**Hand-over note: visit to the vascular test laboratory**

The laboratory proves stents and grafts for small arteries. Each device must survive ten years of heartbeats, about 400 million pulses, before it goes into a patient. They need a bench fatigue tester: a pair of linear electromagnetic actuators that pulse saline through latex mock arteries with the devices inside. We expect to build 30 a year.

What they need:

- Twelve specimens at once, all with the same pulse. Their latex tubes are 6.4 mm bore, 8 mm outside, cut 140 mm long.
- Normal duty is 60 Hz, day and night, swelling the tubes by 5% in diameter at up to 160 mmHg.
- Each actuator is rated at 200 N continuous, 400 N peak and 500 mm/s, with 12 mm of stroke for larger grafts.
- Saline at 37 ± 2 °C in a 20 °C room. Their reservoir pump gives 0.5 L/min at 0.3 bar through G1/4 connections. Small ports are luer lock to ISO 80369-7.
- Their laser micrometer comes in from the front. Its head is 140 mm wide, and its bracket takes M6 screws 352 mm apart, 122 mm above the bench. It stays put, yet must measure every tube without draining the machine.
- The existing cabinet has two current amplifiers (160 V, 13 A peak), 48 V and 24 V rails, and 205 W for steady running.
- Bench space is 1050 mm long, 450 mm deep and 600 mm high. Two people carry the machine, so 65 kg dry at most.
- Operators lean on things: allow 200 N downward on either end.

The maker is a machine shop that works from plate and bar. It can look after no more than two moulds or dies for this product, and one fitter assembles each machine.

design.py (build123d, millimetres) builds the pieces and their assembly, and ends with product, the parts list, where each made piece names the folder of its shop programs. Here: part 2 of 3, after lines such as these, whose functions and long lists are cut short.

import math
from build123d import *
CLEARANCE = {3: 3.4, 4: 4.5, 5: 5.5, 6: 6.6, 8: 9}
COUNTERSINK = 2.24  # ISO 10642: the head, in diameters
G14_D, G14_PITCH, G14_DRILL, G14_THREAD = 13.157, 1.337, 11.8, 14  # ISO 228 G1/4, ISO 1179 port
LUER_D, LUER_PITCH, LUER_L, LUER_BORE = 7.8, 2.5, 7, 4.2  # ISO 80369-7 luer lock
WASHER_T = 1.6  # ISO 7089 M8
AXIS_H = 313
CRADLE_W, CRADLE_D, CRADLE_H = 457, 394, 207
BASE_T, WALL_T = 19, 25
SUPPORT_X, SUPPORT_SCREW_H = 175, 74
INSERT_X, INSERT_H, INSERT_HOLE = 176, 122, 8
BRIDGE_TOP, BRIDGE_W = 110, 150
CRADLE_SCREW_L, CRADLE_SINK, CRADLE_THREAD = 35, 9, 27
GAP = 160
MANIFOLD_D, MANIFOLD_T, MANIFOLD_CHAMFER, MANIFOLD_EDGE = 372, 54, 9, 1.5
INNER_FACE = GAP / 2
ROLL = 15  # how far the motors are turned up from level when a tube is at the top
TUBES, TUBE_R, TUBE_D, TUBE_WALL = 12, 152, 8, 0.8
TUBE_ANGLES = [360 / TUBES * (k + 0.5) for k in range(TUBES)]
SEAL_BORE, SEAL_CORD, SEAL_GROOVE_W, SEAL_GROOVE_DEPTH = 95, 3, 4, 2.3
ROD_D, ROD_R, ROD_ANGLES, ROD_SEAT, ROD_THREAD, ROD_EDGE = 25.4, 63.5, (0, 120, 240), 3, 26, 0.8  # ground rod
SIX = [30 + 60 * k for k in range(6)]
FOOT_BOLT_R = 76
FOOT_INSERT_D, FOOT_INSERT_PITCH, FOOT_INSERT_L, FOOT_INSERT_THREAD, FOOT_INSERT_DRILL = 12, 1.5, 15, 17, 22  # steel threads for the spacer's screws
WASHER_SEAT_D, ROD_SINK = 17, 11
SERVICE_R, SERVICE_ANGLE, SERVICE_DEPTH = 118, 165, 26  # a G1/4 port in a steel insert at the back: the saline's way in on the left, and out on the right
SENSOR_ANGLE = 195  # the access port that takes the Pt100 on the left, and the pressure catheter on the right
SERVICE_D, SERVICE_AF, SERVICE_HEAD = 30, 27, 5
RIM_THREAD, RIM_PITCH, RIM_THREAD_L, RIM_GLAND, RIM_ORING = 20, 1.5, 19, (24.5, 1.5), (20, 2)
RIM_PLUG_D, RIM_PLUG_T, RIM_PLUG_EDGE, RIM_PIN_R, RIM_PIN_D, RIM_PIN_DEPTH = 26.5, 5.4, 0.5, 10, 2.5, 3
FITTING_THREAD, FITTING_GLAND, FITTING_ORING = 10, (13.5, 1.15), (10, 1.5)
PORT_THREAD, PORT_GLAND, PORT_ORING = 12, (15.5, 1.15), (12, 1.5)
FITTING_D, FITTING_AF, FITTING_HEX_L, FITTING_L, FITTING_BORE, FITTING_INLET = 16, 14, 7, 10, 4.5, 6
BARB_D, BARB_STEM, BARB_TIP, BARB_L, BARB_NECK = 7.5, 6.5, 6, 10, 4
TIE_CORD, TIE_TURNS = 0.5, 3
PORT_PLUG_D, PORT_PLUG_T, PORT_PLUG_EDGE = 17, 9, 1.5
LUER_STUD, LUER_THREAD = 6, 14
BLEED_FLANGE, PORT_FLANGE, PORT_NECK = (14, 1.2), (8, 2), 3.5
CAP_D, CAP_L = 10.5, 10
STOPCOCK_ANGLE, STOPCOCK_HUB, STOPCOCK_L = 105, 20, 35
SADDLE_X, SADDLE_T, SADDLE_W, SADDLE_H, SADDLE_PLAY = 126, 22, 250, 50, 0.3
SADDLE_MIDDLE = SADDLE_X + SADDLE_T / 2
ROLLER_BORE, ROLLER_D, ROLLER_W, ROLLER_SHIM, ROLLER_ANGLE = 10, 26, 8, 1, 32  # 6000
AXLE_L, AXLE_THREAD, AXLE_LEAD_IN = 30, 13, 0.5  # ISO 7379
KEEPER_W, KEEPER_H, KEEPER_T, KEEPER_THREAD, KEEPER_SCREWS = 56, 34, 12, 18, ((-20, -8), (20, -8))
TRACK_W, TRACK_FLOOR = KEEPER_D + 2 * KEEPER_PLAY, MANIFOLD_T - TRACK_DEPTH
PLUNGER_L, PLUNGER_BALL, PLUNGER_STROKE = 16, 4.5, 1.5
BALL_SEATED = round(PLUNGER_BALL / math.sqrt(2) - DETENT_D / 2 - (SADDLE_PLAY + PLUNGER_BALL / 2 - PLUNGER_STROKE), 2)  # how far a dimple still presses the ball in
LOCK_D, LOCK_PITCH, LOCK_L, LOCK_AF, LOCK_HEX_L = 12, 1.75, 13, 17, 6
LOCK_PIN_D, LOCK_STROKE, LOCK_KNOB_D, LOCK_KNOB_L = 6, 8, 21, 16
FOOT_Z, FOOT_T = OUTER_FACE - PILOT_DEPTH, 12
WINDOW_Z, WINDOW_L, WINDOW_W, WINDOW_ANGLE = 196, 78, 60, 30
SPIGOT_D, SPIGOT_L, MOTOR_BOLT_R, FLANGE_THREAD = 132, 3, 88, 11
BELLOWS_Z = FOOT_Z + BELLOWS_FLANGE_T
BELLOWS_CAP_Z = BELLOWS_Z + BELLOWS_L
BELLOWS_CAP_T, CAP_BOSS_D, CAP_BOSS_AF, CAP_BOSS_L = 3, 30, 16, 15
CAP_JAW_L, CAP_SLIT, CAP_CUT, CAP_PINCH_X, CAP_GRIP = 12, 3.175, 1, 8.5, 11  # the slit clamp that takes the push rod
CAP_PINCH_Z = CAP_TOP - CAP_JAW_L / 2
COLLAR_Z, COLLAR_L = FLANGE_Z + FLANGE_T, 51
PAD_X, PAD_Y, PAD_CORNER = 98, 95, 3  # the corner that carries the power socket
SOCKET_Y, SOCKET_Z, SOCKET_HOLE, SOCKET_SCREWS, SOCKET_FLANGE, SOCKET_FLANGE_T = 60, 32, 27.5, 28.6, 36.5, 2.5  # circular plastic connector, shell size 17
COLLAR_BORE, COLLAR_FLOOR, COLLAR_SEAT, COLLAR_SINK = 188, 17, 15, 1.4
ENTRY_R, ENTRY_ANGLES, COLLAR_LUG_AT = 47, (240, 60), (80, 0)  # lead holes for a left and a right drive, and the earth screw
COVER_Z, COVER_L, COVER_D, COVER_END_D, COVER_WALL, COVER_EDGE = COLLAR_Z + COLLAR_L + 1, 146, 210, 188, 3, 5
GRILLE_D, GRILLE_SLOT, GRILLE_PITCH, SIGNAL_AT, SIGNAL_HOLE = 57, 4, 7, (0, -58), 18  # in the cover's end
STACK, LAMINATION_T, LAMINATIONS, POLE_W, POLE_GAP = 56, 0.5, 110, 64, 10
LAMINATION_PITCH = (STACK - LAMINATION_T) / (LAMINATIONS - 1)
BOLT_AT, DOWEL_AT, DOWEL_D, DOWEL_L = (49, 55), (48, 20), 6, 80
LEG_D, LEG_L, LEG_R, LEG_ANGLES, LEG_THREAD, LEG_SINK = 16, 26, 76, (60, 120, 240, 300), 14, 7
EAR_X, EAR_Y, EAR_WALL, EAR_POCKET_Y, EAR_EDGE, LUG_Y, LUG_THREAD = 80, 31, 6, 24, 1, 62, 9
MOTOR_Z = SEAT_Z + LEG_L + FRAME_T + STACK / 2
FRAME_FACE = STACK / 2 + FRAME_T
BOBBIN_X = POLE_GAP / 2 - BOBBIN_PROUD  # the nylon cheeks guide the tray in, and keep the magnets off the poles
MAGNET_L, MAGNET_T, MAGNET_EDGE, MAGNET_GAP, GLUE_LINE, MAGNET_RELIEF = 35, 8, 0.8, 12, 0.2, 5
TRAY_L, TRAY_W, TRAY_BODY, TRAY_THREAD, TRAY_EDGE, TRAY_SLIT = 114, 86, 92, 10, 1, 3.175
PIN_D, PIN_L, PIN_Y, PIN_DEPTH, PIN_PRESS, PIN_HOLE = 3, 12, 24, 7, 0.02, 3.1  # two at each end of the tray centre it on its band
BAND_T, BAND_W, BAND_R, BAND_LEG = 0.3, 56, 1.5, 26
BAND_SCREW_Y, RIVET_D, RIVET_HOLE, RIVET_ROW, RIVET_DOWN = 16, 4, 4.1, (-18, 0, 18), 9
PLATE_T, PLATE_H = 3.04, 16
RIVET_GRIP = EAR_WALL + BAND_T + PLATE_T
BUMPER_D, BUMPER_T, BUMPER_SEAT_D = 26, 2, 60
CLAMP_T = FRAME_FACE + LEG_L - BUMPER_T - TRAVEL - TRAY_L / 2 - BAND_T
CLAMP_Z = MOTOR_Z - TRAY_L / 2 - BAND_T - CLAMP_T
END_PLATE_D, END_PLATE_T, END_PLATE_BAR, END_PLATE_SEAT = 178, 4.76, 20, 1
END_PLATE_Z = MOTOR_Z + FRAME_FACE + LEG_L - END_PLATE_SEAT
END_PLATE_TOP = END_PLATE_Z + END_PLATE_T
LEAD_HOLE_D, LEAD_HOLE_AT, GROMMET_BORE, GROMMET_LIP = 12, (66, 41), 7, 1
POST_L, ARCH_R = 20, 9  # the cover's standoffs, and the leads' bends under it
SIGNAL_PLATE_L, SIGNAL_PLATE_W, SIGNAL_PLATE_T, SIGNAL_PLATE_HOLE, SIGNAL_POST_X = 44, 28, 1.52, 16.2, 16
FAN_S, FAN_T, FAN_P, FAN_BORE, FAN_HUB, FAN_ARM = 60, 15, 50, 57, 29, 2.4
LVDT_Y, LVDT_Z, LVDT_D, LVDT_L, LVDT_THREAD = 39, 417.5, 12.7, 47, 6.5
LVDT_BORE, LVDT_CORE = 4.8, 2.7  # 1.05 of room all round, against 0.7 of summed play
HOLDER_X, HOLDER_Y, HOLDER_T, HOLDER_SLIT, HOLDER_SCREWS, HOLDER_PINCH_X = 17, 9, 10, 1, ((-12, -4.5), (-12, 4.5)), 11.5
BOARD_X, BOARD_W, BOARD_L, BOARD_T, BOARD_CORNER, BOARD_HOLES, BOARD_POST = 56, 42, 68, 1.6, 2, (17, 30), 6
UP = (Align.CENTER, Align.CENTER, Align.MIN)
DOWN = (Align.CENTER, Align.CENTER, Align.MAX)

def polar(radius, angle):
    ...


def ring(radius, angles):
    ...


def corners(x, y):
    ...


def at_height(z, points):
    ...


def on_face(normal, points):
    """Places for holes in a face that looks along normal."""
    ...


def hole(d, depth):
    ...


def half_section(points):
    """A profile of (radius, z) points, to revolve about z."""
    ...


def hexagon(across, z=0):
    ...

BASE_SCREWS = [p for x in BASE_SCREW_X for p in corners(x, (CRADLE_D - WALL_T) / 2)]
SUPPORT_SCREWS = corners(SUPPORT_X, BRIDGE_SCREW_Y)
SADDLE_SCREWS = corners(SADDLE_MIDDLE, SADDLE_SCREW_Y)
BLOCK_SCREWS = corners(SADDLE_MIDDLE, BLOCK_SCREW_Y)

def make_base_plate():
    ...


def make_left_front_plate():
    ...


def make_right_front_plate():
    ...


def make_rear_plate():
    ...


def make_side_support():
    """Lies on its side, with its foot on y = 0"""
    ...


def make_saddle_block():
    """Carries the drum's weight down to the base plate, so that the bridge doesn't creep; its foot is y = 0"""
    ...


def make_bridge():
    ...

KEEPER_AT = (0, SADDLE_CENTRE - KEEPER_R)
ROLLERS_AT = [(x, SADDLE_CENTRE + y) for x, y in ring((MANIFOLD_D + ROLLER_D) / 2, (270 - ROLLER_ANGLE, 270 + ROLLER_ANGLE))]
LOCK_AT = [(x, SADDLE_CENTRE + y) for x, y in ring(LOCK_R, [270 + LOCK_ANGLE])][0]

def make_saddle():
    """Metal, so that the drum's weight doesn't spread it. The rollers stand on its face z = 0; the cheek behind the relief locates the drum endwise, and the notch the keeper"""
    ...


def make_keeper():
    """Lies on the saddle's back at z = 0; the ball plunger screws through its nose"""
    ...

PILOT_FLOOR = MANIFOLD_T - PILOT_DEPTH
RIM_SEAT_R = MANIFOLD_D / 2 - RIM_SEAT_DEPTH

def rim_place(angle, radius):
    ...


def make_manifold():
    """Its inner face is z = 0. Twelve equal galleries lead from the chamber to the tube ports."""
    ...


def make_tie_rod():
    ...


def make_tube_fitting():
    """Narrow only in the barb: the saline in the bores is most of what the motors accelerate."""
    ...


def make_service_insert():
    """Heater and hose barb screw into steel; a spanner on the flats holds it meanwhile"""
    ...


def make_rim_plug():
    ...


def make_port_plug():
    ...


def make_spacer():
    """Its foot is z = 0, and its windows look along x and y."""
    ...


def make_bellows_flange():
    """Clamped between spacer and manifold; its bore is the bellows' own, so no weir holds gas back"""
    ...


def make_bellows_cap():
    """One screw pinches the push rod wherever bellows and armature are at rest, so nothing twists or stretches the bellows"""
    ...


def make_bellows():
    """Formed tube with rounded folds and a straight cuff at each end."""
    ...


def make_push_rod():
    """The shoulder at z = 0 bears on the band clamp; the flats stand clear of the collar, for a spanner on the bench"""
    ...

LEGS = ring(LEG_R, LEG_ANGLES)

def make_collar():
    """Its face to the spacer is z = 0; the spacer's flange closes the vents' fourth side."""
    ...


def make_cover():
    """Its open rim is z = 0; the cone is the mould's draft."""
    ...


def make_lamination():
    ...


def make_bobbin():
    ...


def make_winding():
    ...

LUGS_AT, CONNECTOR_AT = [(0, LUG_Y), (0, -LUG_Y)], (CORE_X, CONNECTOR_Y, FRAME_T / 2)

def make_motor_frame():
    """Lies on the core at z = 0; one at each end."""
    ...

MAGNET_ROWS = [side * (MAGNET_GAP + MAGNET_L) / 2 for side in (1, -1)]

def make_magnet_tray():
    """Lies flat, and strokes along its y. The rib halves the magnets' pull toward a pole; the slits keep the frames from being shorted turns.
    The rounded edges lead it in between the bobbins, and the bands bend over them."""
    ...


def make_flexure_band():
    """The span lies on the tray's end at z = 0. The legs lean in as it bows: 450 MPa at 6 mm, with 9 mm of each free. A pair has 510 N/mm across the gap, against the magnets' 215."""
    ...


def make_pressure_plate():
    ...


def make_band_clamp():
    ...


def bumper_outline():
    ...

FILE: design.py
def make_bumper():
    with BuildPart() as bumper:
        extrude(bumper_outline(), amount=BUMPER_T)
    return bumper.part


# ---------------------------------------------------------------- end plate and what it carries
FAN_SCREWS = corners(FAN_P / 2, FAN_P / 2)
BOARD_POSTS = [(BOARD_X + x, y) for x, y in corners(*BOARD_HOLES)]
SIGNAL_POSTS = [(SIGNAL_AT[0] + x, SIGNAL_AT[1]) for x in (-SIGNAL_POST_X, SIGNAL_POST_X)]
HOLDER_SCREWS_AT = [(x, LVDT_Y + y) for x, y in HOLDER_SCREWS]
LEAD_HOLES = [(LEAD_HOLE_AT[0], side * LEAD_HOLE_AT[1]) for side in (1, -1)]


def end_plate_outline():
    with BuildSketch() as air:
        Circle(FAN_BORE / 2)
        Rectangle(END_PLATE_BAR, FAN_S, mode=Mode.SUBTRACT)
        Circle(BUMPER_D / 2 + 2, mode=Mode.SUBTRACT)
        fillet(air.vertices().filter_by(lambda v: abs(v.Y) > 1), 2)
    with BuildSketch() as outline:
        Circle(END_PLATE_D / 2)
        add(air.sketch, mode=Mode.SUBTRACT)
        for d, places in ((CLEARANCE[6], LEGS), (LEAD_HOLE_D, LEAD_HOLES), (LVDT_D + 1, [(0, LVDT_Y)]), (CLEARANCE[3], HOLDER_SCREWS_AT)):
            with Locations(*places):
                Circle(d / 2, mode=Mode.SUBTRACT)
    return outline.sketch


END_PLATE_SEATS = [(LEG_D + 0.1, LEGS), (BUMPER_D + 0.4, [(0, 0)])]


def make_end_plate():
    """The frame's legs stand in its seats, which centres the LVDT on its core."""
    with BuildPart() as plate:
        extrude(end_plate_outline(), amount=END_PLATE_T)
        for d, places in END_PLATE_SEATS:
            with on_face((0, 0, -1), at_height(0, places)):
                hole(d, END_PLATE_SEAT)
        for size, places in ((4, FAN_SCREWS), (3, BOARD_POSTS + SIGNAL_POSTS)):
            with Locations(*at_height(END_PLATE_T, places)):
                hole(size, END_PLATE_T)
    return plate.part


def socket_plate_outline():
    with BuildSketch() as outline:
        RectangleRounded(SIGNAL_PLATE_L, SIGNAL_PLATE_W, 4)
        Circle(SIGNAL_PLATE_HOLE / 2, mode=Mode.SUBTRACT)
        with GridLocations(2 * SIGNAL_POST_X, 0, 2, 1):
            Circle(CLEARANCE[3] / 2, mode=Mode.SUBTRACT)
    return outline.sketch


def make_socket_plate():
    """Holds the signal socket on the motor, so that the cover comes off with no lead on it."""
    with BuildPart() as plate:
        extrude(socket_plate_outline(), amount=SIGNAL_PLATE_T)
    return plate.part


def holder_outline():
    with BuildSketch() as outline:
        RectangleRounded(2 * HOLDER_X, 2 * HOLDER_Y, 1.5)
    return outline.sketch


def make_sensor_clamp():
    """The screw across the slit pinches the LVDT where it reads zero."""
    with BuildPart() as clamp:
        extrude(holder_outline(), amount=-HOLDER_T)
        hole(LVDT_D, HOLDER_T)
        Box(HOLDER_X, HOLDER_SLIT, HOLDER_T, align=(Align.MIN, Align.CENTER, Align.MAX), mode=Mode.SUBTRACT)
        with Locations(*HOLDER_SCREWS):
            hole(3, HOLDER_T)
        with on_face((0, 1, 0), [(HOLDER_PINCH_X, HOLDER_Y, -HOLDER_T / 2)]):
            hole(CLEARANCE[3], HOLDER_Y)
            hole(3, 2 * HOLDER_Y)
    return clamp.part


def make_sensor_board():
    with BuildPart() as board:
        with BuildSketch():
            RectangleRounded(BOARD_W, BOARD_L, BOARD_CORNER)
            with Locations(*corners(*BOARD_HOLES)):
                Circle(1.6, mode=Mode.SUBTRACT)
        extrude(amount=BOARD_T)
    return board.part


# ---------------------------------------------------------------- bought: fasteners and seals
HEAD = {3: (5.5, 2.5), 4: (7, 3), 5: (8.5, 4), 6: (10, 5), 8: (13, 6)}  # ISO 4762: head and key


def make_cap_screw(size, length):
    with BuildPart() as screw:
        Cylinder(size / 2, length, align=DOWN)
        Cylinder(HEAD[size][0] / 2, size, align=UP)
        chamfer(screw.edges().group_by(Axis.Z)[-1] + screw.edges().group_by(Axis.Z)[0], size / 10)
        extrude(hexagon(HEAD[size][1], size), amount=-0.55 * size, mode=Mode.SUBTRACT)
    return screw.part


def make_countersunk_screw(size, length):
    with BuildPart() as screw:
        revolve(half_section([(0, 0), (COUNTERSINK * size / 2, 0), (size / 2, (1 - COUNTERSINK) * size / 2), (size / 2, -length), (0, -length)]), Axis.Z)
        extrude(hexagon(size * 2 / 3), amount=-0.44 * size, mode=Mode.SUBTRACT)
    return screw.part


def make_button_screw(length):
    """ISO 7380 M8."""
    with BuildPart() as screw:
        with BuildSketch(Plane.XZ):
            with BuildLine():
                Polyline((2.8, 4.4), (0, 4.4), (0, -length), (3.4, -length), (4, 0.6 - length), (4, 0), (7, 0), (7, 0.66))
                RadiusArc((2.8, 4.4), (7, 0.66), 7)
            make_face()
        revolve(axis=Axis.Z)
        extrude(hexagon(5, 4.4), amount=-2.6, mode=Mode.SUBTRACT)
    return screw.part


def make_roller_axle():
    with BuildPart() as axle:
        Cylinder(4, AXLE_L + AXLE_THREAD, align=DOWN)
        Cylinder(8, 7, align=UP)
        chamfer(axle.edges().group_by(Axis.Z)[-1] + axle.edges().group_by(Axis.Z)[0], 0.7)
        Cylinder(ROLLER_BORE / 2 - 0.01, AXLE_L, align=DOWN)
        extrude(hexagon(5, 7), amount=-4.2, mode=Mode.SUBTRACT)
    return axle.part


def make_roller():
    """The bearing's outer ring, with its seals lying back from the faces."""
    with BuildPart() as roller:
        add(make_washer(15.2, ROLLER_D, ROLLER_W))
        fillet(roller.edges().filter_by(GeomType.CIRCLE).group_by(SortBy.RADIUS)[-1], 0.3)
        with Locations((0, 0, 0.3), (0, 0, ROLLER_W)):
            hole(21.2, 0.3)
    return roller.part


def make_nut(size, across, thick):
    with BuildPart() as nut:
        extrude(hexagon(across), amount=thick)
        Cylinder(size / 2, thick, align=UP, mode=Mode.SUBTRACT)
    return nut.part


def make_lock_nut(size, across, thick, height):
    """ISO 7040, with its nylon insert."""
    with BuildPart() as nut:
        add(make_nut(size, across, thick))
        Cylinder(across / 2 - 0.5, height, align=UP)
        Cylinder(size / 2, height, align=UP, mode=Mode.SUBTRACT)
    return nut.part


def make_washer(bore, d, thick):
    with BuildPart() as washer:
        Cylinder(d / 2, thick, align=UP)
        Cylinder(bore / 2, thick, align=UP, mode=Mode.SUBTRACT)
    return washer.part


def make_dowel(d, length):
    with BuildPart() as dowel:
        Cylinder(d / 2, length, align=UP)
        chamfer(dowel.edges().filter_by(GeomType.CIRCLE), 0.6)
    return dowel.part


def make_rivet():
    """A blind rivet as set, drawn as one with its mandrel"""
    r, back = RIVET_D / 2, -RIVET_GRIP
    with BuildPart() as rivet:
        with BuildSketch(Plane.XZ):
            with BuildLine():
                RadiusArc((1.2, 1.7), (4.2, 0.6), 8)
                Polyline((4.2, 0.6), (4.2, 0), (r, 0), (r, back), (2.9, back), (2.9, back - 1.6), (r, back - 4), (r - 0.5, back - 5.6), (0, back - 5.6), (0, 0.5), (1.2, 0.5), (1.2, 1.7))
            make_face()
        revolve(axis=Axis.Z)
    return rivet.part


def make_standoff(size, across, length, stud, depth):
    with BuildPart() as standoff:
        extrude(hexagon(across), amount=length)
        Cylinder(size / 2, stud, align=DOWN)
        with Locations((0, 0, length)):
            hole(size, depth)
    return standoff.part


def make_bracket_insert():
    """Takes an M6 screw of the micrometer's bracket."""
    with BuildPart() as insert:
        revolve(half_section([(3, 1.5), (8, 1.5), (8, 0), (INSERT_HOLE / 2 + 0.04, 0), (INSERT_HOLE / 2 + 0.04, -22), (3, -22)]), Axis.Z)
    return insert.part


def make_foot_insert():
    """Its slotted face is z = 0."""
    with BuildPart() as insert:
        Cylinder(FOOT_INSERT_D / 2, FOOT_INSERT_L, align=DOWN)
        chamfer(insert.edges().group_by(Axis.Z)[0], 0.8)
        hole(8, FOOT_INSERT_L)
        Box(FOOT_INSERT_D, 1.2, 1.2, align=DOWN, mode=Mode.SUBTRACT)
    return insert.part


def make_o_ring(bore, cord):
    with BuildPart() as seal:
        Torus((bore + cord) / 2, cord / 2)
    return seal.part


def make_grommet():
    """Its flange lies on z = 0, and its lip snaps under a 5 mm panel."""
    bore, seat, lip = GROMMET_BORE / 2, LEAD_HOLE_D / 2, LEAD_HOLE_D / 2 + GROMMET_LIP
    with BuildPart() as grommet:
        revolve(half_section([(bore, -7), (seat - 0.5, -7), (lip, -5), (seat, -5), (seat, 0), (lip + 1, 0), (lip + 1, 2), (bore, 2)]), Axis.Z)
        fillet(grommet.edges().group_by(Axis.Z)[-1], 1)
    return grommet.part


def make_plunger_body():
    with BuildPart() as body:
        Cylinder(4, PLUNGER_L, align=DOWN)
        chamfer(body.edges().filter_by(GeomType.CIRCLE), 0.6)
        hole(PLUNGER_BALL + 0.06, 0.6 * PLUNGER_L)
        with Locations((0, 0, -PLUNGER_L)):
            Box(8, 1.2, 1.5, align=UP, mode=Mode.SUBTRACT)
    return body.part


def make_plunger_ball():
    with BuildPart() as ball:
        with Locations((0, 0, PLUNGER_STROKE - PLUNGER_BALL / 2)):
            Sphere(PLUNGER_BALL / 2)
    return ball.part


def make_lock_body():
    """Its hexagon bears on the saddle's back at z = 0; the spring inside is not drawn"""
    with BuildPart() as body:
        extrude(hexagon(LOCK_AF), amount=LOCK_HEX_L)
        Cylinder(LOCK_D / 2, LOCK_L, align=DOWN)
        with Locations((0, 0, LOCK_HEX_L)):
            hole(LOCK_PIN_D + 0.06, LOCK_HEX_L + LOCK_L)
    return body.part


def make_lock_pin():
    """Drawn with its knob held out, as when the drum turns"""
    with BuildPart() as pin:
        Cylinder(LOCK_PIN_D / 2, LOCK_L, align=DOWN)
        Cylinder(LOCK_PIN_D / 2, LOCK_HEX_L + LOCK_STROKE, align=UP)
        with Locations((0, 0, LOCK_HEX_L + LOCK_STROKE)):
            Cylinder(LOCK_KNOB_D / 2, LOCK_KNOB_L, align=UP)
        chamfer(pin.edges().group_by(Axis.Z)[-1] + pin.edges().group_by(Axis.Z)[0], 0.5)
    return pin.part


# ---------------------------------------------------------------- bought: fluid parts
def make_mock_artery():
    """Latex tube, stretched over a barb at each end and tied into the neck behind it."""
    end, bore, over = GAP / 2 - FITTING_L, TUBE_D / 2 - TUBE_WALL, BARB_D / 2 - 0.1
    inside = [(bore, end), (bore, end - BARB_NECK + 1), (over, end - BARB_NECK), (over, end - BARB_L + 2), (bore, end - BARB_L - 6)]
    inside += [(r, -z) for r, z in reversed(inside)]
    with BuildPart() as tube:
        revolve(half_section(inside + [(r + TUBE_WALL, z) for r, z in reversed(inside)]), Axis.Z)
    return tube.part


def make_luer_adapter(flange, neck):
    """M6 stud to female luer lock."""
    (d, thick), top = flange, flange[1] + neck + LUER_L
    with BuildPart() as adapter:
        Cylinder(3, LUER_STUD, align=DOWN)
        Cylinder(d / 2, thick, align=UP)
        Cylinder(3, top, align=UP)
        with Locations((0, 0, top)):
            Cylinder(LUER_D / 2, LUER_L, align=DOWN)
            hole(LUER_BORE, LUER_L)
            hole(3, top + LUER_STUD)
    return adapter.part


def make_luer_cap():
    with BuildPart() as cap:
        Cylinder(CAP_D / 2, CAP_L, align=UP)
        fillet(cap.edges().sort_by(Axis.Z)[-1], 1.2)
        Cylinder(LUER_D / 2, LUER_L, align=UP, mode=Mode.SUBTRACT)
        with Locations((0, 0, LUER_L)):
            Cylinder(LUER_BORE / 2, LUER_L - 2, align=DOWN)
    return cap.part


def make_stopcock_body():
    with BuildPart() as body:
        add(make_luer_cap())
        with Locations((0, 0, STOPCOCK_L)):
            Cylinder(3, STOPCOCK_L - LUER_L, align=DOWN)
            Cylinder(LUER_D / 2, LUER_L, align=DOWN)
        with on_face((1, 0, 0), [(7, 0, STOPCOCK_HUB)]):
            Cylinder(5, 14, align=DOWN)
            hole(7.06, 12.5)
        with Locations((0, 0, STOPCOCK_L)):
            hole(LUER_BORE, LUER_L)
            hole(2.5, STOPCOCK_L)
    return body.part


def make_stopcock_handle():
    with BuildPart() as handle:
        with on_face((1, 0, 0), [(7.2, 0, STOPCOCK_HUB)]):
            Cylinder(3.5, 12.6, align=DOWN)
        with BuildSketch(Plane.YZ.offset(7.2)):
            with Locations((0, STOPCOCK_HUB)):
                Circle(5)
                SlotOverall(28, 3.5, rotation=90)
                with Locations((-5, 0)):
                    SlotOverall(14, 3.5)
        extrude(amount=5)
        Cylinder(1.25, STOPCOCK_L, align=UP, mode=Mode.SUBTRACT)
    return handle.part


G14_L, G14_HEX_L, VALVE_L, VALVE_THREAD, VALVE_BALL_Z, BARB_HOSE_L = 12, 6, 33, 9, 12, 22
HEATER_L, HEATER_PLUG, PROBE_L, PROBE_THREAD, CATHETER_L, ORIFICE = 46, (20, 0, 26), 14, 12, 100, 2
BONDED_SEAL = (13.74, 20.57, 2.03)


def make_port_unit(across, body, stem, stud=(G14_D, G14_L)):
    """A unit that screws into a port; its body, its stem in the gallery and its stud are each (d, length)"""
    with BuildPart() as unit:
        extrude(hexagon(across), amount=G14_HEX_L)
        Cylinder(body[0] / 2, body[1], align=UP)
        chamfer(unit.edges().group_by(Axis.Z)[-1], 1)
        for d, length in (stud, stem):
            Cylinder(d / 2, length, align=DOWN)
    return unit.part


def make_heater():
    """All the saline that comes in runs through it, in a finned passage that is drawn as a plain bore; its plug is at the side"""
    with BuildPart() as heater:
        add(make_port_unit(22, (21.8, HEATER_L), (8, G14_L)))
        with on_face((1, 0, 0), [HEATER_PLUG]):
            Cylinder(4, HEATER_PLUG[0], align=DOWN)
        with Locations((0, 0, HEATER_L)):
            hole(G14_D, VALVE_THREAD)
            hole(7, HEATER_L + G14_L)
    return heater.part


def make_fill_valve_body():
    with BuildPart() as body:
        add(make_port_unit(20, (19.8, VALVE_L), (8, VALVE_THREAD), (G14_D, VALVE_THREAD)))
        with on_face((1, 0, 0), [(0, 0, VALVE_BALL_Z)]):
            Cylinder(5, 16.7, align=UP)
            Cylinder(2.53, 17, align=UP, mode=Mode.SUBTRACT)
            Sphere(5.75, mode=Mode.SUBTRACT)
        with Locations((0, 0, VALVE_L)):
            hole(G14_D, VALVE_THREAD)
            hole(7, VALVE_L + VALVE_THREAD)
    return body.part


def make_fill_valve_handle():
    with BuildPart() as handle:
        with on_face((1, 0, 0), [(0, 0, VALVE_BALL_Z)]):
            Sphere(5.7)
            Cylinder(2.5, 18, align=UP)
        with BuildSketch(Plane.YZ.offset(17)):
            with Locations((0, VALVE_BALL_Z)):
                Circle(5)
                SlotOverall(24, 5.5, rotation=90)
        extrude(amount=9)
        Cylinder(3.5, VALVE_L, align=UP, mode=Mode.SUBTRACT)
    return handle.part


def make_restrictor():
    """A hose from or to the reservoir is clipped on here; the orifice passes the slow circulation but not the pulse"""
    with BuildPart() as restrictor:
        add(make_port_unit(19, (7, BARB_HOSE_L), (8, VALVE_THREAD), (G14_D, VALVE_THREAD)))
        with Locations((0, 0, BARB_HOSE_L - 1), (0, 0, BARB_HOSE_L - 5)):
            Cone(4, 3.5, 4, align=DOWN)
        with Locations((0, 0, BARB_HOSE_L)):
            hole(4, BARB_HOSE_L + 4)
            hole(ORIFICE, BARB_HOSE_L + VALVE_THREAD)
    return restrictor.part


# ---------------------------------------------------------------- bought: electrical parts
SOCKET_REAR, SIGNAL_REAR, LUG_L, LUG_TURN = 14, 13, 18, 20  # the lugs on the frame point past its legs
CLIP_BORE, CLIP_T, CLIP_W, CLIP_REACH = 3, 1.2, 10, 9.5
CONNECTOR_W, CONNECTOR_H, CONNECTOR_EAR, CONNECTOR_BACK, CONNECTOR_MOUTH, PLUG_BACK, PLUG_NOSE, CONNECTOR_PITCH, CONNECTOR_ROW = 14, 12, 2, -7, -27, -41, 10, 4.2, 8


def make_magnet():
    with BuildPart() as magnet:
        Box(MAGNET_T, POLE_W, MAGNET_L)
        chamfer(magnet.faces().filter_by(Plane.YZ).edges(), MAGNET_EDGE)
    return magnet.part


def make_power_socket():
    with BuildPart() as socket:
        with BuildSketch():
            RectangleRounded(SOCKET_FLANGE, SOCKET_FLANGE, 3)
            with Locations(*corners(SOCKET_SCREWS / 2, SOCKET_SCREWS / 2)):
                Circle(1.7, mode=Mode.SUBTRACT)
        extrude(amount=SOCKET_FLANGE_T)
        Cylinder(13.5, SOCKET_REAR, align=DOWN)
        Cylinder(14.5, 16, align=UP)
        with Locations((0, 0, 16)):
            hole(23, 11)
        with Locations((0, 0, 5)):
            with Locations((0, 0), *ring(7, range(0, 360, 45))):
                Cylinder(0.8, 7, align=UP)
    return socket.part


def make_signal_socket():
    with BuildPart() as socket:
        revolve(half_section([(0, -SIGNAL_REAR), (4, -SIGNAL_REAR), (4, -9), (8, -9), (8, -3), (10, -3), (10, 0), (8, 0), (8, 10), (6, 10), (6, 1), (4.2, 1), (4.2, 9.5), (0, 9.5)]), Axis.Z)
        with Locations(*at_height(9.5, ring(3.15, range(30, 390, 40)) + ring(1.2, (90, 210, 330)))):
            hole(0.8, 8)
    return socket.part


def plug_nose(play):
    """The section of the stator plug's nose, keyed by one cut corner."""
    with BuildSketch(Plane.XY.offset(CONNECTOR_MOUTH)) as section:
        with Locations((CONNECTOR_ROW, 0)):
            Rectangle(5 + 2 * play, CONNECTOR_W - 2.4 + 2 * play)
        chamfer(section.vertices().sort_by_distance((0, CONNECTOR_W, CONNECTOR_MOUTH))[0], 1.5)
    return section.sketch


def make_stator_socket():
    """Lies on the frame's side at x = 0, with the screw of its ear at the origin and its mouth toward -z."""
    with BuildPart() as socket:
        with Locations((0, 0, CONNECTOR_BACK)):
            Box(CONNECTOR_H, CONNECTOR_W, CONNECTOR_BACK - CONNECTOR_MOUTH, align=(Align.MIN, Align.CENTER, Align.MAX))
        Box(CONNECTOR_EAR, CONNECTOR_W - 4, -2 * CONNECTOR_BACK, align=(Align.MIN, Align.CENTER, Align.CENTER))
        with on_face((1, 0, 0), [(CONNECTOR_EAR, 0, 0)]):
            hole(CLEARANCE[3], CONNECTOR_EAR)
        extrude(plug_nose(0.05), amount=PLUG_NOSE, mode=Mode.SUBTRACT)
    return socket.part


def make_stator_plug():
    """Its latch is not drawn"""
    with BuildPart() as plug:
        with Locations((CONNECTOR_ROW, 0, CONNECTOR_MOUTH)):
            Box(8, CONNECTOR_W, CONNECTOR_MOUTH - PLUG_BACK, align=DOWN)
        extrude(plug_nose(0), amount=PLUG_NOSE - 0.5)
    return plug.part


def make_lead_clip():
    """A P-clip, drawn shut: its screw is at the origin, and the lead runs along x."""
    loop = (-CLIP_REACH, CLIP_BORE / 2 + CLIP_T)
    with BuildPart() as clip:
        with BuildSketch(Plane.YZ):
            with Locations((-CLIP_REACH, 0)):
                Rectangle(CLIP_REACH + CLIP_W / 2, 2 * CLIP_T, align=(Align.MIN, Align.MIN))
            with Locations(loop):
                Circle(CLIP_BORE / 2 + CLIP_T)
                Circle(CLIP_BORE / 2, mode=Mode.SUBTRACT)
        extrude(amount=CLIP_W / 2, both=True)
        with Locations((0, 0, 2 * CLIP_T)):
            hole(4.4, 2 * CLIP_T)
    return clip.part


def make_lug(barrel):
    """An M4 ring with a crimp barrel along +x."""
    with BuildPart() as lug:
        with BuildSketch():
            Circle(4.25)
            Rectangle(8, 3.4, align=(Align.MIN, Align.CENTER))
            Circle(2.15, mode=Mode.SUBTRACT)
        extrude(amount=0.8)
        with on_face((1, 0, 0), [(7, 0, barrel / 2)]):
            Cylinder(barrel / 2, LUG_L - 7, align=UP)
    return lug.part


def make_lvdt_body():
    with BuildPart() as body:
        Cylinder(LVDT_D / 2, LVDT_L, align=UP)
        with on_face((0, 0, -1), [(0, 0, 0)]):
            CounterSinkHole(LVDT_BORE / 2, LVDT_BORE / 2 + 1, LVDT_L, 90)
    return body.part


def make_lvdt_core():
    reach = LVDT_Z + LVDT_L / 2 + 14 - MOTOR_Z - TRAY_BODY / 2
    with BuildPart() as core:
        Cylinder(1.5, LVDT_THREAD - 1, align=DOWN)
        extrude(hexagon(5), amount=2)
        Cylinder(LVDT_CORE / 2, reach, align=UP)
    return core.part


def make_fan_frame():
    with BuildPart() as frame:
        with BuildSketch():
            RectangleRounded(FAN_S, FAN_S, 4.2)
            Circle(FAN_BORE / 2, mode=Mode.SUBTRACT)
            with Locations(*FAN_SCREWS):
                Circle(2.15, mode=Mode.SUBTRACT)
        extrude(amount=FAN_T)
        with BuildSketch():
            Circle(FAN_HUB / 2)
            with PolarLocations(FAN_S / 3, 3, start_angle=-90):
                Rectangle(18, 3.8)
        extrude(amount=FAN_ARM)
        Cylinder(1.5, FAN_T - 3, align=UP)
    return frame.part


def make_fan_rotor():
    low, high = FAN_ARM + 0.1, FAN_T - 0.5
    with BuildPart() as rotor:
        with Locations(*[Rot(0, 0, 360 / 7 * k) * Pos(FAN_HUB / 2 + 5, 0, (low + high) / 2) * Rot(38, 0, 0) for k in range(7)]):
            Box(20, 15, 1)
        Cylinder(FAN_BORE / 2 - 0.8, FAN_T, align=UP, mode=Mode.INTERSECT)
        with Locations((0, 0, low)):
            Cylinder(FAN_HUB / 2, high - low, align=UP)
        Cylinder(1.53, FAN_T - 2.9, align=UP, mode=Mode.SUBTRACT)
    return rotor.part


if __name__ == "__main__":
    # ------------------------------------------------------------ places
    flip = Rot(180, 0, 0)
    left = Plane(origin=(0, 0, AXIS_H), x_dir=(0, -math.cos(math.radians(ROLL)), math.sin(math.radians(ROLL))), z_dir=(-1, 0, 0)).location
    right = left * Rot(0, 0, 240) * flip  # the same drive, turned over about a tie rod
    drives = [left, right]
    manifolds = [left * Pos(0, 0, INNER_FACE), left * flip * Pos(0, 0, INNER_FACE)]
    motors = [d * Pos(0, 0, MOTOR_Z) for d in drives]
    ends = [m * turn for m in motors for turn in (flip, Pos())]  # front and rear end of each motor
    poles = [m * Rot(0, 0, a) for m in motors for a in (0, 180)]
    ears = [e * Rot(0, 0, a) * Pos(EAR_X + BAND_T, 0, FRAME_FACE - RIVET_DOWN) * Rot(0, 90, 0) for e in ends for a in (0, 180)]
    tops = [d * Pos(0, 0, END_PLATE_TOP) for d in drives]
    holders = [d * Pos(0, LVDT_Y, END_PLATE_Z) for d in drives]
    sockets = [d * Pos(PAD_X, SOCKET_Y, COLLAR_Z + SOCKET_Z) * Rot(0, 90, 0) for d in drives]
    signals = [t * Pos(*SIGNAL_AT, POST_L) for t in tops]
    caps = [d * Pos(0, 0, BELLOWS_CAP_Z) * Rot(0, 0, WINDOW_ANGLE) for d in drives]
    connectors = [m * Pos(0, 0, STACK / 2) * Pos(CONNECTOR_AT) for m in motors]
    clips = [e * Pos(*LUGS_AT[0], FRAME_FACE) for e in ends[0::2]]
    earths, thermistors = [[e * Pos(*at, FRAME_FACE) * Rot(0, 0, turn) for e in ends[1::2]] for at, turn in zip(LUGS_AT, (-LUG_TURN, LUG_TURN))]
    collar_lugs = [d * Pos(*COLLAR_LUG_AT, COLLAR_Z + COLLAR_FLOOR) * Rot(0, 0, 90) for d in drives]
    rims = [m * rim_place(a, RIM_SEAT_R) for m in manifolds for a in TUBE_ANGLES]
    inner_ports = [m * Pos(*p) * flip for m in manifolds for p in ring(TUBE_R, TUBE_ANGLES)]
    outer_ports = [m * Pos(*p, MANIFOLD_T) for m in manifolds for p in ring(TUBE_R, TUBE_ANGLES)]
    services = [m * Rot(0, 0, SERVICE_ANGLE) * Pos(SERVICE_R, 0, MANIFOLD_T) * Rot(0, 0, 90) for m in manifolds]
    heater_at, outlet_at = [s * Pos(0, 0, SERVICE_HEAD + BONDED_SEAL[2]) for s in services]
    valve_at = heater_at * Pos(0, 0, HEATER_L + BONDED_SEAL[2])
    inlet_at = valve_at * Pos(0, 0, VALVE_L + BONDED_SEAL[2])
    plug_tops = [p * Pos(0, 0, PORT_PLUG_T) for p in outer_ports]
    catheter_at, probe_at = [plug_tops.pop(first + TUBE_ANGLES.index(SENSOR_ANGLE)) for first in (TUBES, 0)]
    cap_seats = [p * Pos(0, 0, RIM_PLUG_T + BLEED_FLANGE[1]) for p in rims] + [p * Pos(0, 0, PORT_FLANGE[1] + PORT_NECK) for p in plug_tops]
    stopcock_at = cap_seats.pop(len(rims) + TUBE_ANGLES.index(STOPCOCK_ANGLE)) * Rot(0, 0, -ROLL)
    cap_seats.insert(len(rims), stopcock_at * Pos(0, 0, STOPCOCK_L - LUER_L))
    front, rear = [Rot(0, 0, a) * Pos(0, WALL_T - CRADLE_D / 2, BASE_T) * Rot(90, 0, 0) for a in (0, 180)]
    saddles = [Rot(0, 0, a) * Plane(origin=(-SADDLE_X, 0, BRIDGE_TOP), x_dir=(0, 1, 0), z_dir=(1, 0, 0)).location for a in (0, 180)]
    keepers = [s * Pos(*KEEPER_AT, -SADDLE_T) for s in saddles]
    plungers = [s * Pos(*KEEPER_AT, SADDLE_X - INNER_FACE - TRACK_FLOOR - SADDLE_PLAY) for s in saddles]
    lock_at = saddles[1] * Pos(*LOCK_AT, -SADDLE_T) * flip
    axles = [s * Pos(*p) for s in saddles for p in ROLLERS_AT]

    # ------------------------------------------------------------ pieces with many copies
    cradle_screw, washer, insert = make_cap_screw(8, CRADLE_SCREW_L), make_washer(8.4, 16, WASHER_T), make_bracket_insert()
    support, block, saddle, plunger, ball = make_side_support(), make_saddle_block(), make_saddle(), make_plunger_body(), make_plunger_ball()
    keeper, roller, roller_ring, roller_axle = make_keeper(), make_roller(), make_washer(ROLLER_BORE, 15.1, ROLLER_W), make_roller_axle()
    roller_shim, axle_nut, keeper_screw = make_washer(ROLLER_BORE, 16, ROLLER_SHIM), make_lock_nut(8, 13, 6.8, 9.2), make_cap_screw(6, 25)
    manifold, tie_rod, artery, tie = make_manifold(), make_tie_rod(), make_mock_artery(), make_washer(TUBE_D, TUBE_D + 2 * TIE_CORD, TIE_TURNS * TIE_CORD)
    service_insert, foot_insert, bonded_seal, restrictor = make_service_insert(), make_foot_insert(), make_washer(*BONDED_SEAL), make_restrictor()
    fitting, rim_plug, port_plug, luer_cap = make_tube_fitting(), make_rim_plug(), make_port_plug(), make_luer_cap()
    bleed_luer, port_luer = make_luer_adapter(BLEED_FLANGE, 0), make_luer_adapter(PORT_FLANGE, PORT_NECK)
    fitting_seal, rim_seal, port_seal, flange_seal = [make_o_ring(*size) for size in (FITTING_ORING, RIM_ORING, PORT_ORING, (SEAL_BORE, SEAL_CORD))]
    rod_screw, foot_screw, collar_screw, leg_screw, cap_screw = make_cap_screw(8, 60), make_button_screw(25), make_cap_screw(6, 25), make_cap_screw(6, 20), make_cap_screw(4, 16)
    stack_bolt, band_screw, fan_screw, lug_screw = make_cap_screw(5, 110), make_countersunk_screw(4, 16), make_cap_screw(4, 20), make_cap_screw(4, 8)
    small_screw, clamp_screw, board_screw, pinch_screw, cover_screw = make_cap_screw(3, 8), make_cap_screw(3, 10), make_cap_screw(3, 5), make_cap_screw(3, 16), make_countersunk_screw(6, 16)
    stack_washer, stack_nut, socket_nut, rivet = make_washer(5.3, 10, 1), make_lock_nut(5, 8, 4.7, 6.2), make_nut(16, 19, 3), make_rivet()
    dowel, tray_pin, stator_socket, stator_plug, lead_clip = make_dowel(DOWEL_D, DOWEL_L), make_dowel(PIN_D, PIN_L), make_stator_socket(), make_stator_plug(), make_lead_clip()
    post, board_post, signal_post = make_standoff(6, 10, POST_L, 12, 12), make_standoff(3, 5.5, BOARD_POST, 6, 4.5), make_standoff(3, 5.5, POST_L, 6, 8)
    spacer, bellows, bellows_flange, bellows_cap, push_rod = make_spacer(), make_bellows(), make_bellows_flange(), make_bellows_cap(), make_push_rod()
    collar, cover, frame, lamination, bobbin, winding = make_collar(), make_cover(), make_motor_frame(), make_lamination(), make_bobbin(), make_winding()
    tray, magnet, band, pressure_plate, band_clamp, bumper = make_magnet_tray(), make_magnet(), make_flexure_band(), make_pressure_plate(), make_band_clamp(), make_bumper()
    end_plate, socket_plate, grommet, sensor_clamp, board, lvdt_body, lvdt_core = make_end_plate(), make_socket_plate(), make_grommet(), make_sensor_clamp(), make_sensor_board(), make_lvdt_body(), make_lvdt_core()
    fan_frame, fan_rotor, power_socket, signal_socket, earth_lug, thermistor = make_fan_frame(), make_fan_rotor(), make_power_socket(), make_signal_socket(), make_lug(4.9), make_lug(4)

    assembly = Compound(children=[
        Pos() * make_base_plate(),  # Base plate-1
        front * make_left_front_plate(),  # Left front plate-1
        front * make_right_front_plate(),  # Right front plate-1
        rear * make_rear_plate(),  # Rear plate-1
        *[Pos(x, 0, BASE_T) * Rot(0, 0, 90) * Rot(90, 0, 0) * support for x in (-SUPPORT_X, SUPPORT_X)],  # Side support
        *[Pos(x, 0, BASE_T) * Rot(0, 0, 90) * Rot(90, 0, 0) * block for x in (-SADDLE_MIDDLE, SADDLE_MIDDLE)],  # Saddle block
        Pos(0, 0, BRIDGE_TOP - BASE_T) * make_bridge(),  # Bridge-1
        *[s * saddle for s in saddles],  # Saddle
        *[Pos(*p, CRADLE_SINK) * flip * cradle_screw for p in BASE_SCREWS],  # Base screw
        *[w * Pos(x, SUPPORT_SCREW_H - BASE_T, WALL_T - CRADLE_SINK) * cradle_screw for w in (front, rear) for x in (-SUPPORT_X, SUPPORT_X)],  # Wall screw

        *[Pos(*p, BRIDGE_TOP - CRADLE_SINK) * cradle_screw for p in SUPPORT_SCREWS + BLOCK_SCREWS],  # Bridge screw
        *[Pos(*p, BRIDGE_TOP - BASE_T) * flip * cradle_screw for p in SADDLE_SCREWS],  # Saddle screw
        *[w * Pos(x, INSERT_H - BASE_T) * flip * insert for w in (front, rear) for x in (-INSERT_X, INSERT_X)],  # Bracket insert
        *[a * roller_shim for a in axles],  # Roller shim
        *[a * Pos(0, 0, ROLLER_SHIM) * roller_ring for a in axles],  # Roller inner ring
        *[a * Pos(0, 0, ROLLER_SHIM) * roller for a in axles],  # Roller
        *[a * Pos(0, 0, ROLLER_SHIM + ROLLER_W) * roller_axle for a in axles],  # Roller axle
        *[a * Pos(0, 0, -SADDLE_T) * flip * washer for a in axles],  # Axle washer
        *[a * Pos(0, 0, -SADDLE_T - WASHER_T) * flip * axle_nut for a in axles],  # Axle nut
        *[k * keeper for k in keepers],  # Keeper
        *[k * Pos(*p, -KEEPER_T) * flip * keeper_screw for k in keepers for p in KEEPER_SCREWS],  # Keeper screw
        *[p * plunger for p in plungers],  # Plunger body
        *[p * Pos(0, 0, -BALL_SEATED) * ball for p in plungers],  # Plunger ball
        lock_at * make_lock_body(),  # Lock body-1
        lock_at * make_lock_pin(),  # Lock pin-1
        *[m * manifold for m in manifolds],  # Manifold
        *[left * Pos(*p) * tie_rod for p in ring(ROD_R, ROD_ANGLES)],  # Tie rod
        *[m * Pos(*p, PILOT_FLOOR - ROD_SINK) * washer for m in manifolds for p in ring(ROD_R, ROD_ANGLES)],  # Rod washer
        *[m * Pos(*p, PILOT_FLOOR - ROD_SINK + WASHER_T) * rod_screw for m in manifolds for p in ring(ROD_R, ROD_ANGLES)],  # Rod screw
        *[p * Pos(0, 0, -FITTING_GLAND[1] / 2) * fitting_seal for p in inner_ports],  # Fitting seal
        *[p * fitting for p in inner_ports],  # Tube fitting
        *[p * Pos(0, 0, -RIM_GLAND[1] / 2) * rim_seal for p in rims],  # Rim seal
        *[p * rim_plug for p in rims],  # Rim plug
        *[p * Pos(0, 0, RIM_PLUG_T) * bleed_luer for p in rims],  # Bleed luer
        *[p * Pos(0, 0, -PORT_GLAND[1] / 2) * port_seal for p in outer_ports],  # Port seal
        *[p * port_plug for p in outer_ports],  # Port plug
        *[p * port_luer for p in plug_tops],  # Port luer
        *[p * luer_cap for p in cap_seats],  # Luer cap
        stopcock_at * make_stopcock_body(),  # Stopcock body-1
        stopcock_at * make_stopcock_handle(),  # Stopcock handle-1
        *[left * Pos(*p) * artery for p in ring(TUBE_R, TUBE_ANGLES)],  # Mock artery
        *[p * Pos(0, 0, FITTING_L + 1) * tie for p in inner_ports],  # Tube tie
        *[s * Pos(0, 0, -RIM_GLAND[1] / 2) * rim_seal for s in services],  # Insert seal
        *[s * service_insert for s in services],  # Service insert
        *[p * Pos(0, 0, -BONDED_SEAL[2]) * bonded_seal for p in (heater_at, valve_at, inlet_at, outlet_at)],  # Bonded seal
        heater_at * make_heater(),  # Heater-1
        probe_at * make_port_unit(10, (8, PROBE_L), (3, 40), (6, PROBE_THREAD)),  # Temperature probe-1
        catheter_at * make_port_unit(10, (8, PROBE_L), (1.3, CATHETER_L), (6, PROBE_THREAD)),  # Pressure transducer-1
        valve_at * make_fill_valve_body(),  # Fill valve body-1
        valve_at * make_fill_valve_handle(),  # Fill valve handle-1
        *[p * restrictor for p in (inlet_at, outlet_at)],  # Restrictor
        *[m * Pos(0, 0, PILOT_FLOOR - SEAL_GROOVE_DEPTH / 2) * flange_seal for m in manifolds],  # Flange seal
        *[m * Pos(*p, PILOT_FLOOR) * foot_insert for m in manifolds for p in ring(FOOT_BOLT_R, SIX)],  # Foot insert
        *[d * Pos(*p, FOOT_Z + FOOT_T) * foot_screw for d in drives for p in ring(FOOT_BOLT_R, SIX)],  # Foot screw
        *[d * Pos(0, 0, FOOT_Z) * Rot(0, 0, WINDOW_ANGLE) * spacer for d in drives],  # Spacer
        *[d * Pos(0, 0, FOOT_Z) * bellows_flange for d in drives],  # Bellows flange
        *[d * Pos(0, 0, BELLOWS_Z) * bellows for d in drives],  # Bellows
        *[c * bellows_cap for c in caps],  # Bellows cap
        *[c * Pos(CAP_PINCH_X, CAP_BOSS_AF / 2, CAP_PINCH_Z) * Rot(-90, 0, 0) * cap_screw for c in caps],  # Cap screw
        *[d * Pos(0, 0, CLAMP_Z) * push_rod for d in drives],  # Push rod
        *[d * Pos(0, 0, COLLAR_Z) * collar for d in drives],  # Collar
        *[d * Pos(*p, COLLAR_Z + COLLAR_FLOOR - COLLAR_SINK) * collar_screw for d in drives for p in ring(MOTOR_BOLT_R, SIX)],  # Collar screw
        *[d * Pos(*p, COLLAR_Z + LEG_SINK) * flip * leg_screw for d in drives for p in LEGS],  # Leg screw
        *[s * power_socket for s in sockets],  # Power socket
        *[s * Pos(*p, SOCKET_FLANGE_T) * small_screw for s in sockets for p in corners(SOCKET_SCREWS / 2, SOCKET_SCREWS / 2)],  # Socket screw
        *[e * Pos(0, 0, STACK / 2) * frame for e in ends],  # Motor frame
        *[p * Pos(0, 0, k * LAMINATION_PITCH - STACK / 2) * lamination for p in poles for k in range(LAMINATIONS)],  # Lamination
        *[p * Pos(BOBBIN_X, 0, 0) * Rot(0, 90, 0) * bobbin for p in poles],  # Bobbin
        *[p * Pos(BOBBIN_X, 0, 0) * Rot(0, 90, 0) * winding for p in poles],  # Winding
        *[p * Pos(DOWEL_AT[0], side * DOWEL_AT[1], -DOWEL_L / 2) * dowel for p in poles for side in (-1, 1)],  # Dowel
        *[e * Pos(*p, FRAME_FACE) * stack_washer for e in ends for p in corners(*BOLT_AT)],  # Stack washer
        *[e * Pos(*p, FRAME_FACE + 1) * stack_bolt for e in ends[0::2] for p in corners(*BOLT_AT)],  # Stack bolt
        *[e * Pos(*p, FRAME_FACE + 1) * stack_nut for e in ends[1::2] for p in corners(*BOLT_AT)],  # Stack nut
        *[p * earth_lug for p in earths + collar_lugs],  # Earth lug
        *[p * thermistor for p in thermistors],  # Thermistor
        *[p * Pos(0, 0, 0.8) * lug_screw for p in earths + thermistors + collar_lugs],  # Lug screw
        *[c * lead_clip for c in clips],  # Lead clip
        *[c * Pos(0, 0, 2 * CLIP_T) * lug_screw for c in clips],  # Clip screw
        *[c * stator_socket for c in connectors],  # Stator socket
        *[c * stator_plug for c in connectors],  # Stator plug
        *[c * Pos(CONNECTOR_EAR, 0, 0) * Rot(0, 90, 0) * small_screw for c in connectors],  # Connector screw
        *[m * Plane.YZ.location * tray for m in motors],  # Magnet tray
        *[e * Pos(0, 0, MAGNET_ROWS[0]) * magnet for e in ends],  # Magnet
        *[e * Pos(0, y, TRAY_L / 2 - PIN_DEPTH) * tray_pin for e in ends for y in (-PIN_Y, PIN_Y)],  # Tray pin
        *[e * Pos(0, 0, TRAY_L / 2) * band for e in ends],  # Flexure band
        *[e * pressure_plate for e in ears],  # Pressure plate
        *[e * Pos(0, y, PLATE_T) * rivet for e in ears for y in RIVET_ROW],  # Rivet
        *[e * Pos(0, 0, TRAY_L / 2 + BAND_T) * band_clamp for e in ends],  # Band clamp
        *[e * Pos(0, y, TRAY_L / 2 + BAND_T + CLAMP_T) * band_screw for e in ends for y in (-BAND_SCREW_Y, BAND_SCREW_Y)],  # Band screw
        *[e * Pos(0, 0, FRAME_FACE + LEG_L - BUMPER_T) * bumper for e in ends],  # Bumper
        *[m * Pos(0, LVDT_Y, TRAY_BODY / 2) * lvdt_core for m in motors],  # LVDT core
        *[d * Pos(0, LVDT_Y, LVDT_Z) * lvdt_body for d in drives],  # LVDT body
        *[h * sensor_clamp for h in holders],  # Sensor clamp
        *[h * Pos(HOLDER_PINCH_X, HOLDER_Y, -HOLDER_T / 2) * Rot(-90, 0, 0) * pinch_screw for h in holders],  # Pinch screw
        *[t * Pos(*p) * clamp_screw for t in tops for p in HOLDER_SCREWS_AT],  # Clamp screw
        *[d * Pos(0, 0, END_PLATE_Z) * end_plate for d in drives],  # End plate
        *[t * Pos(*p) * grommet for t in tops for p in LEAD_HOLES],  # Grommet
        *[d * Pos(*polar(ENTRY_R, a), COLLAR_Z + COLLAR_FLOOR) * grommet for d, a in zip(drives, ENTRY_ANGLES)],  # Entry grommet
        *[t * fan_frame for t in tops],  # Fan frame
        *[t * fan_rotor for t in tops],  # Fan rotor
        *[t * Pos(*p, FAN_T) * fan_screw for t in tops for p in FAN_SCREWS],  # Fan screw
        *[t * Pos(*p) * board_post for t in tops for p in BOARD_POSTS],  # Board standoff
        *[t * Pos(BOARD_X, 0, BOARD_POST) * board for t in tops],  # Sensor board
        *[t * Pos(*p, BOARD_POST + BOARD_T) * board_screw for t in tops for p in BOARD_POSTS],  # Board screw
        *[t * Pos(*p) * post for t in tops for p in LEGS],  # Cover standoff
        *[d * Pos(0, 0, COVER_Z) * cover for d in drives],  # Cover
        *[d * Pos(*p, COVER_Z + COVER_L) * cover_screw for d in drives for p in LEGS],  # Cover screw
        *[t * Pos(*p) * signal_post for t in tops for p in SIGNAL_POSTS],  # Socket standoff
        *[s * socket_plate for s in signals],  # Socket plate
        *[t * Pos(*p, POST_L + SIGNAL_PLATE_T) * small_screw for t in tops for p in SIGNAL_POSTS],  # Plate screw
        *[s * signal_socket for s in signals],  # Signal socket
        *[s * Pos(0, 0, SIGNAL_PLATE_T) * socket_nut for s in signals],  # Socket nut
    ])

    # ------------------------------------------------------------ product
    def copies(name, count, group=0):
        """The names of the group-th set of count copies."""
        return [f"{name}-{group * count + k + 1}" for k in range(count)]

    def point(place, x=0, y=0, z=0):
        return [round(v, 3) for v in (place * Pos(x, y, z)).position]

    def way(place, x=0, y=0, z=1):
        return [round(v, 6) for v in ((place * Pos(x, y, z)).position - place.position).normalized()]

    def thread(male, d, pitch, start, end):
        return {"male": male, "d": d, "pitch": pitch, "from": [0, 0, start], "to": [0, 0, end]}

    def made(name, material, finish, **more):
        return {name: {"folder": name.lower().replace(" ", "_"), "material": material, "finish": finish, **more}}

    def bought(name, what, material=None, finish=None, grams=None, **more):
        return {name: {"bought": what, **{k: v for k, v in dict(material=material, finish=finish, grams=grams).items() if v}, **more}}

    white, natural, silver, stainless = "#e9e8dc plastic", "#f3f2e8 plastic", "satin aluminium", "stainless steel"
    g14, short_g14 = [thread(True, G14_D, G14_PITCH, 0, -length) for length in (G14_L, VALVE_THREAD)]
    rim_stud = thread(True, RIM_THREAD, RIM_PITCH, -2 * RIM_PITCH, -RIM_THREAD_L)
    luer_socket = thread(False, LUER_D, LUER_PITCH, 0, LUER_L)
    plunger_name, fan_name = "ball plunger M8 x 16, slot, stainless, acetal ball, locking patch, 15 to 30 N", "brushless motor fan 60 x 60 x 15, 24 V 1.7 W, 28 m3/h"
    lvdt_name, valve_name = "LVDT displacement sensor 12.7 x 47, bore 4.8, +-6.35 mm, 3 V 5 kHz", "mini ball valve G1/4, male to female, T handle, 316, 15 bar"
    stopcock_name, signal_name = "luer lock stopcock, polycarbonate", "signal and 24 V power inlet socket, circular connector M12 A, 12 pins, rear mount, 1.5 A"
    connector_name = "keyed, latching wire-to-wire connector, 3 poles, pitch 4.2, with mounting ear, 600 V, 13 A"
    lock_name = f"index plunger M{LOCK_D} x {LOCK_L}, sprung pin {LOCK_PIN_D}, stroke {LOCK_STROKE}, with knob, stainless"
    pieces = {}
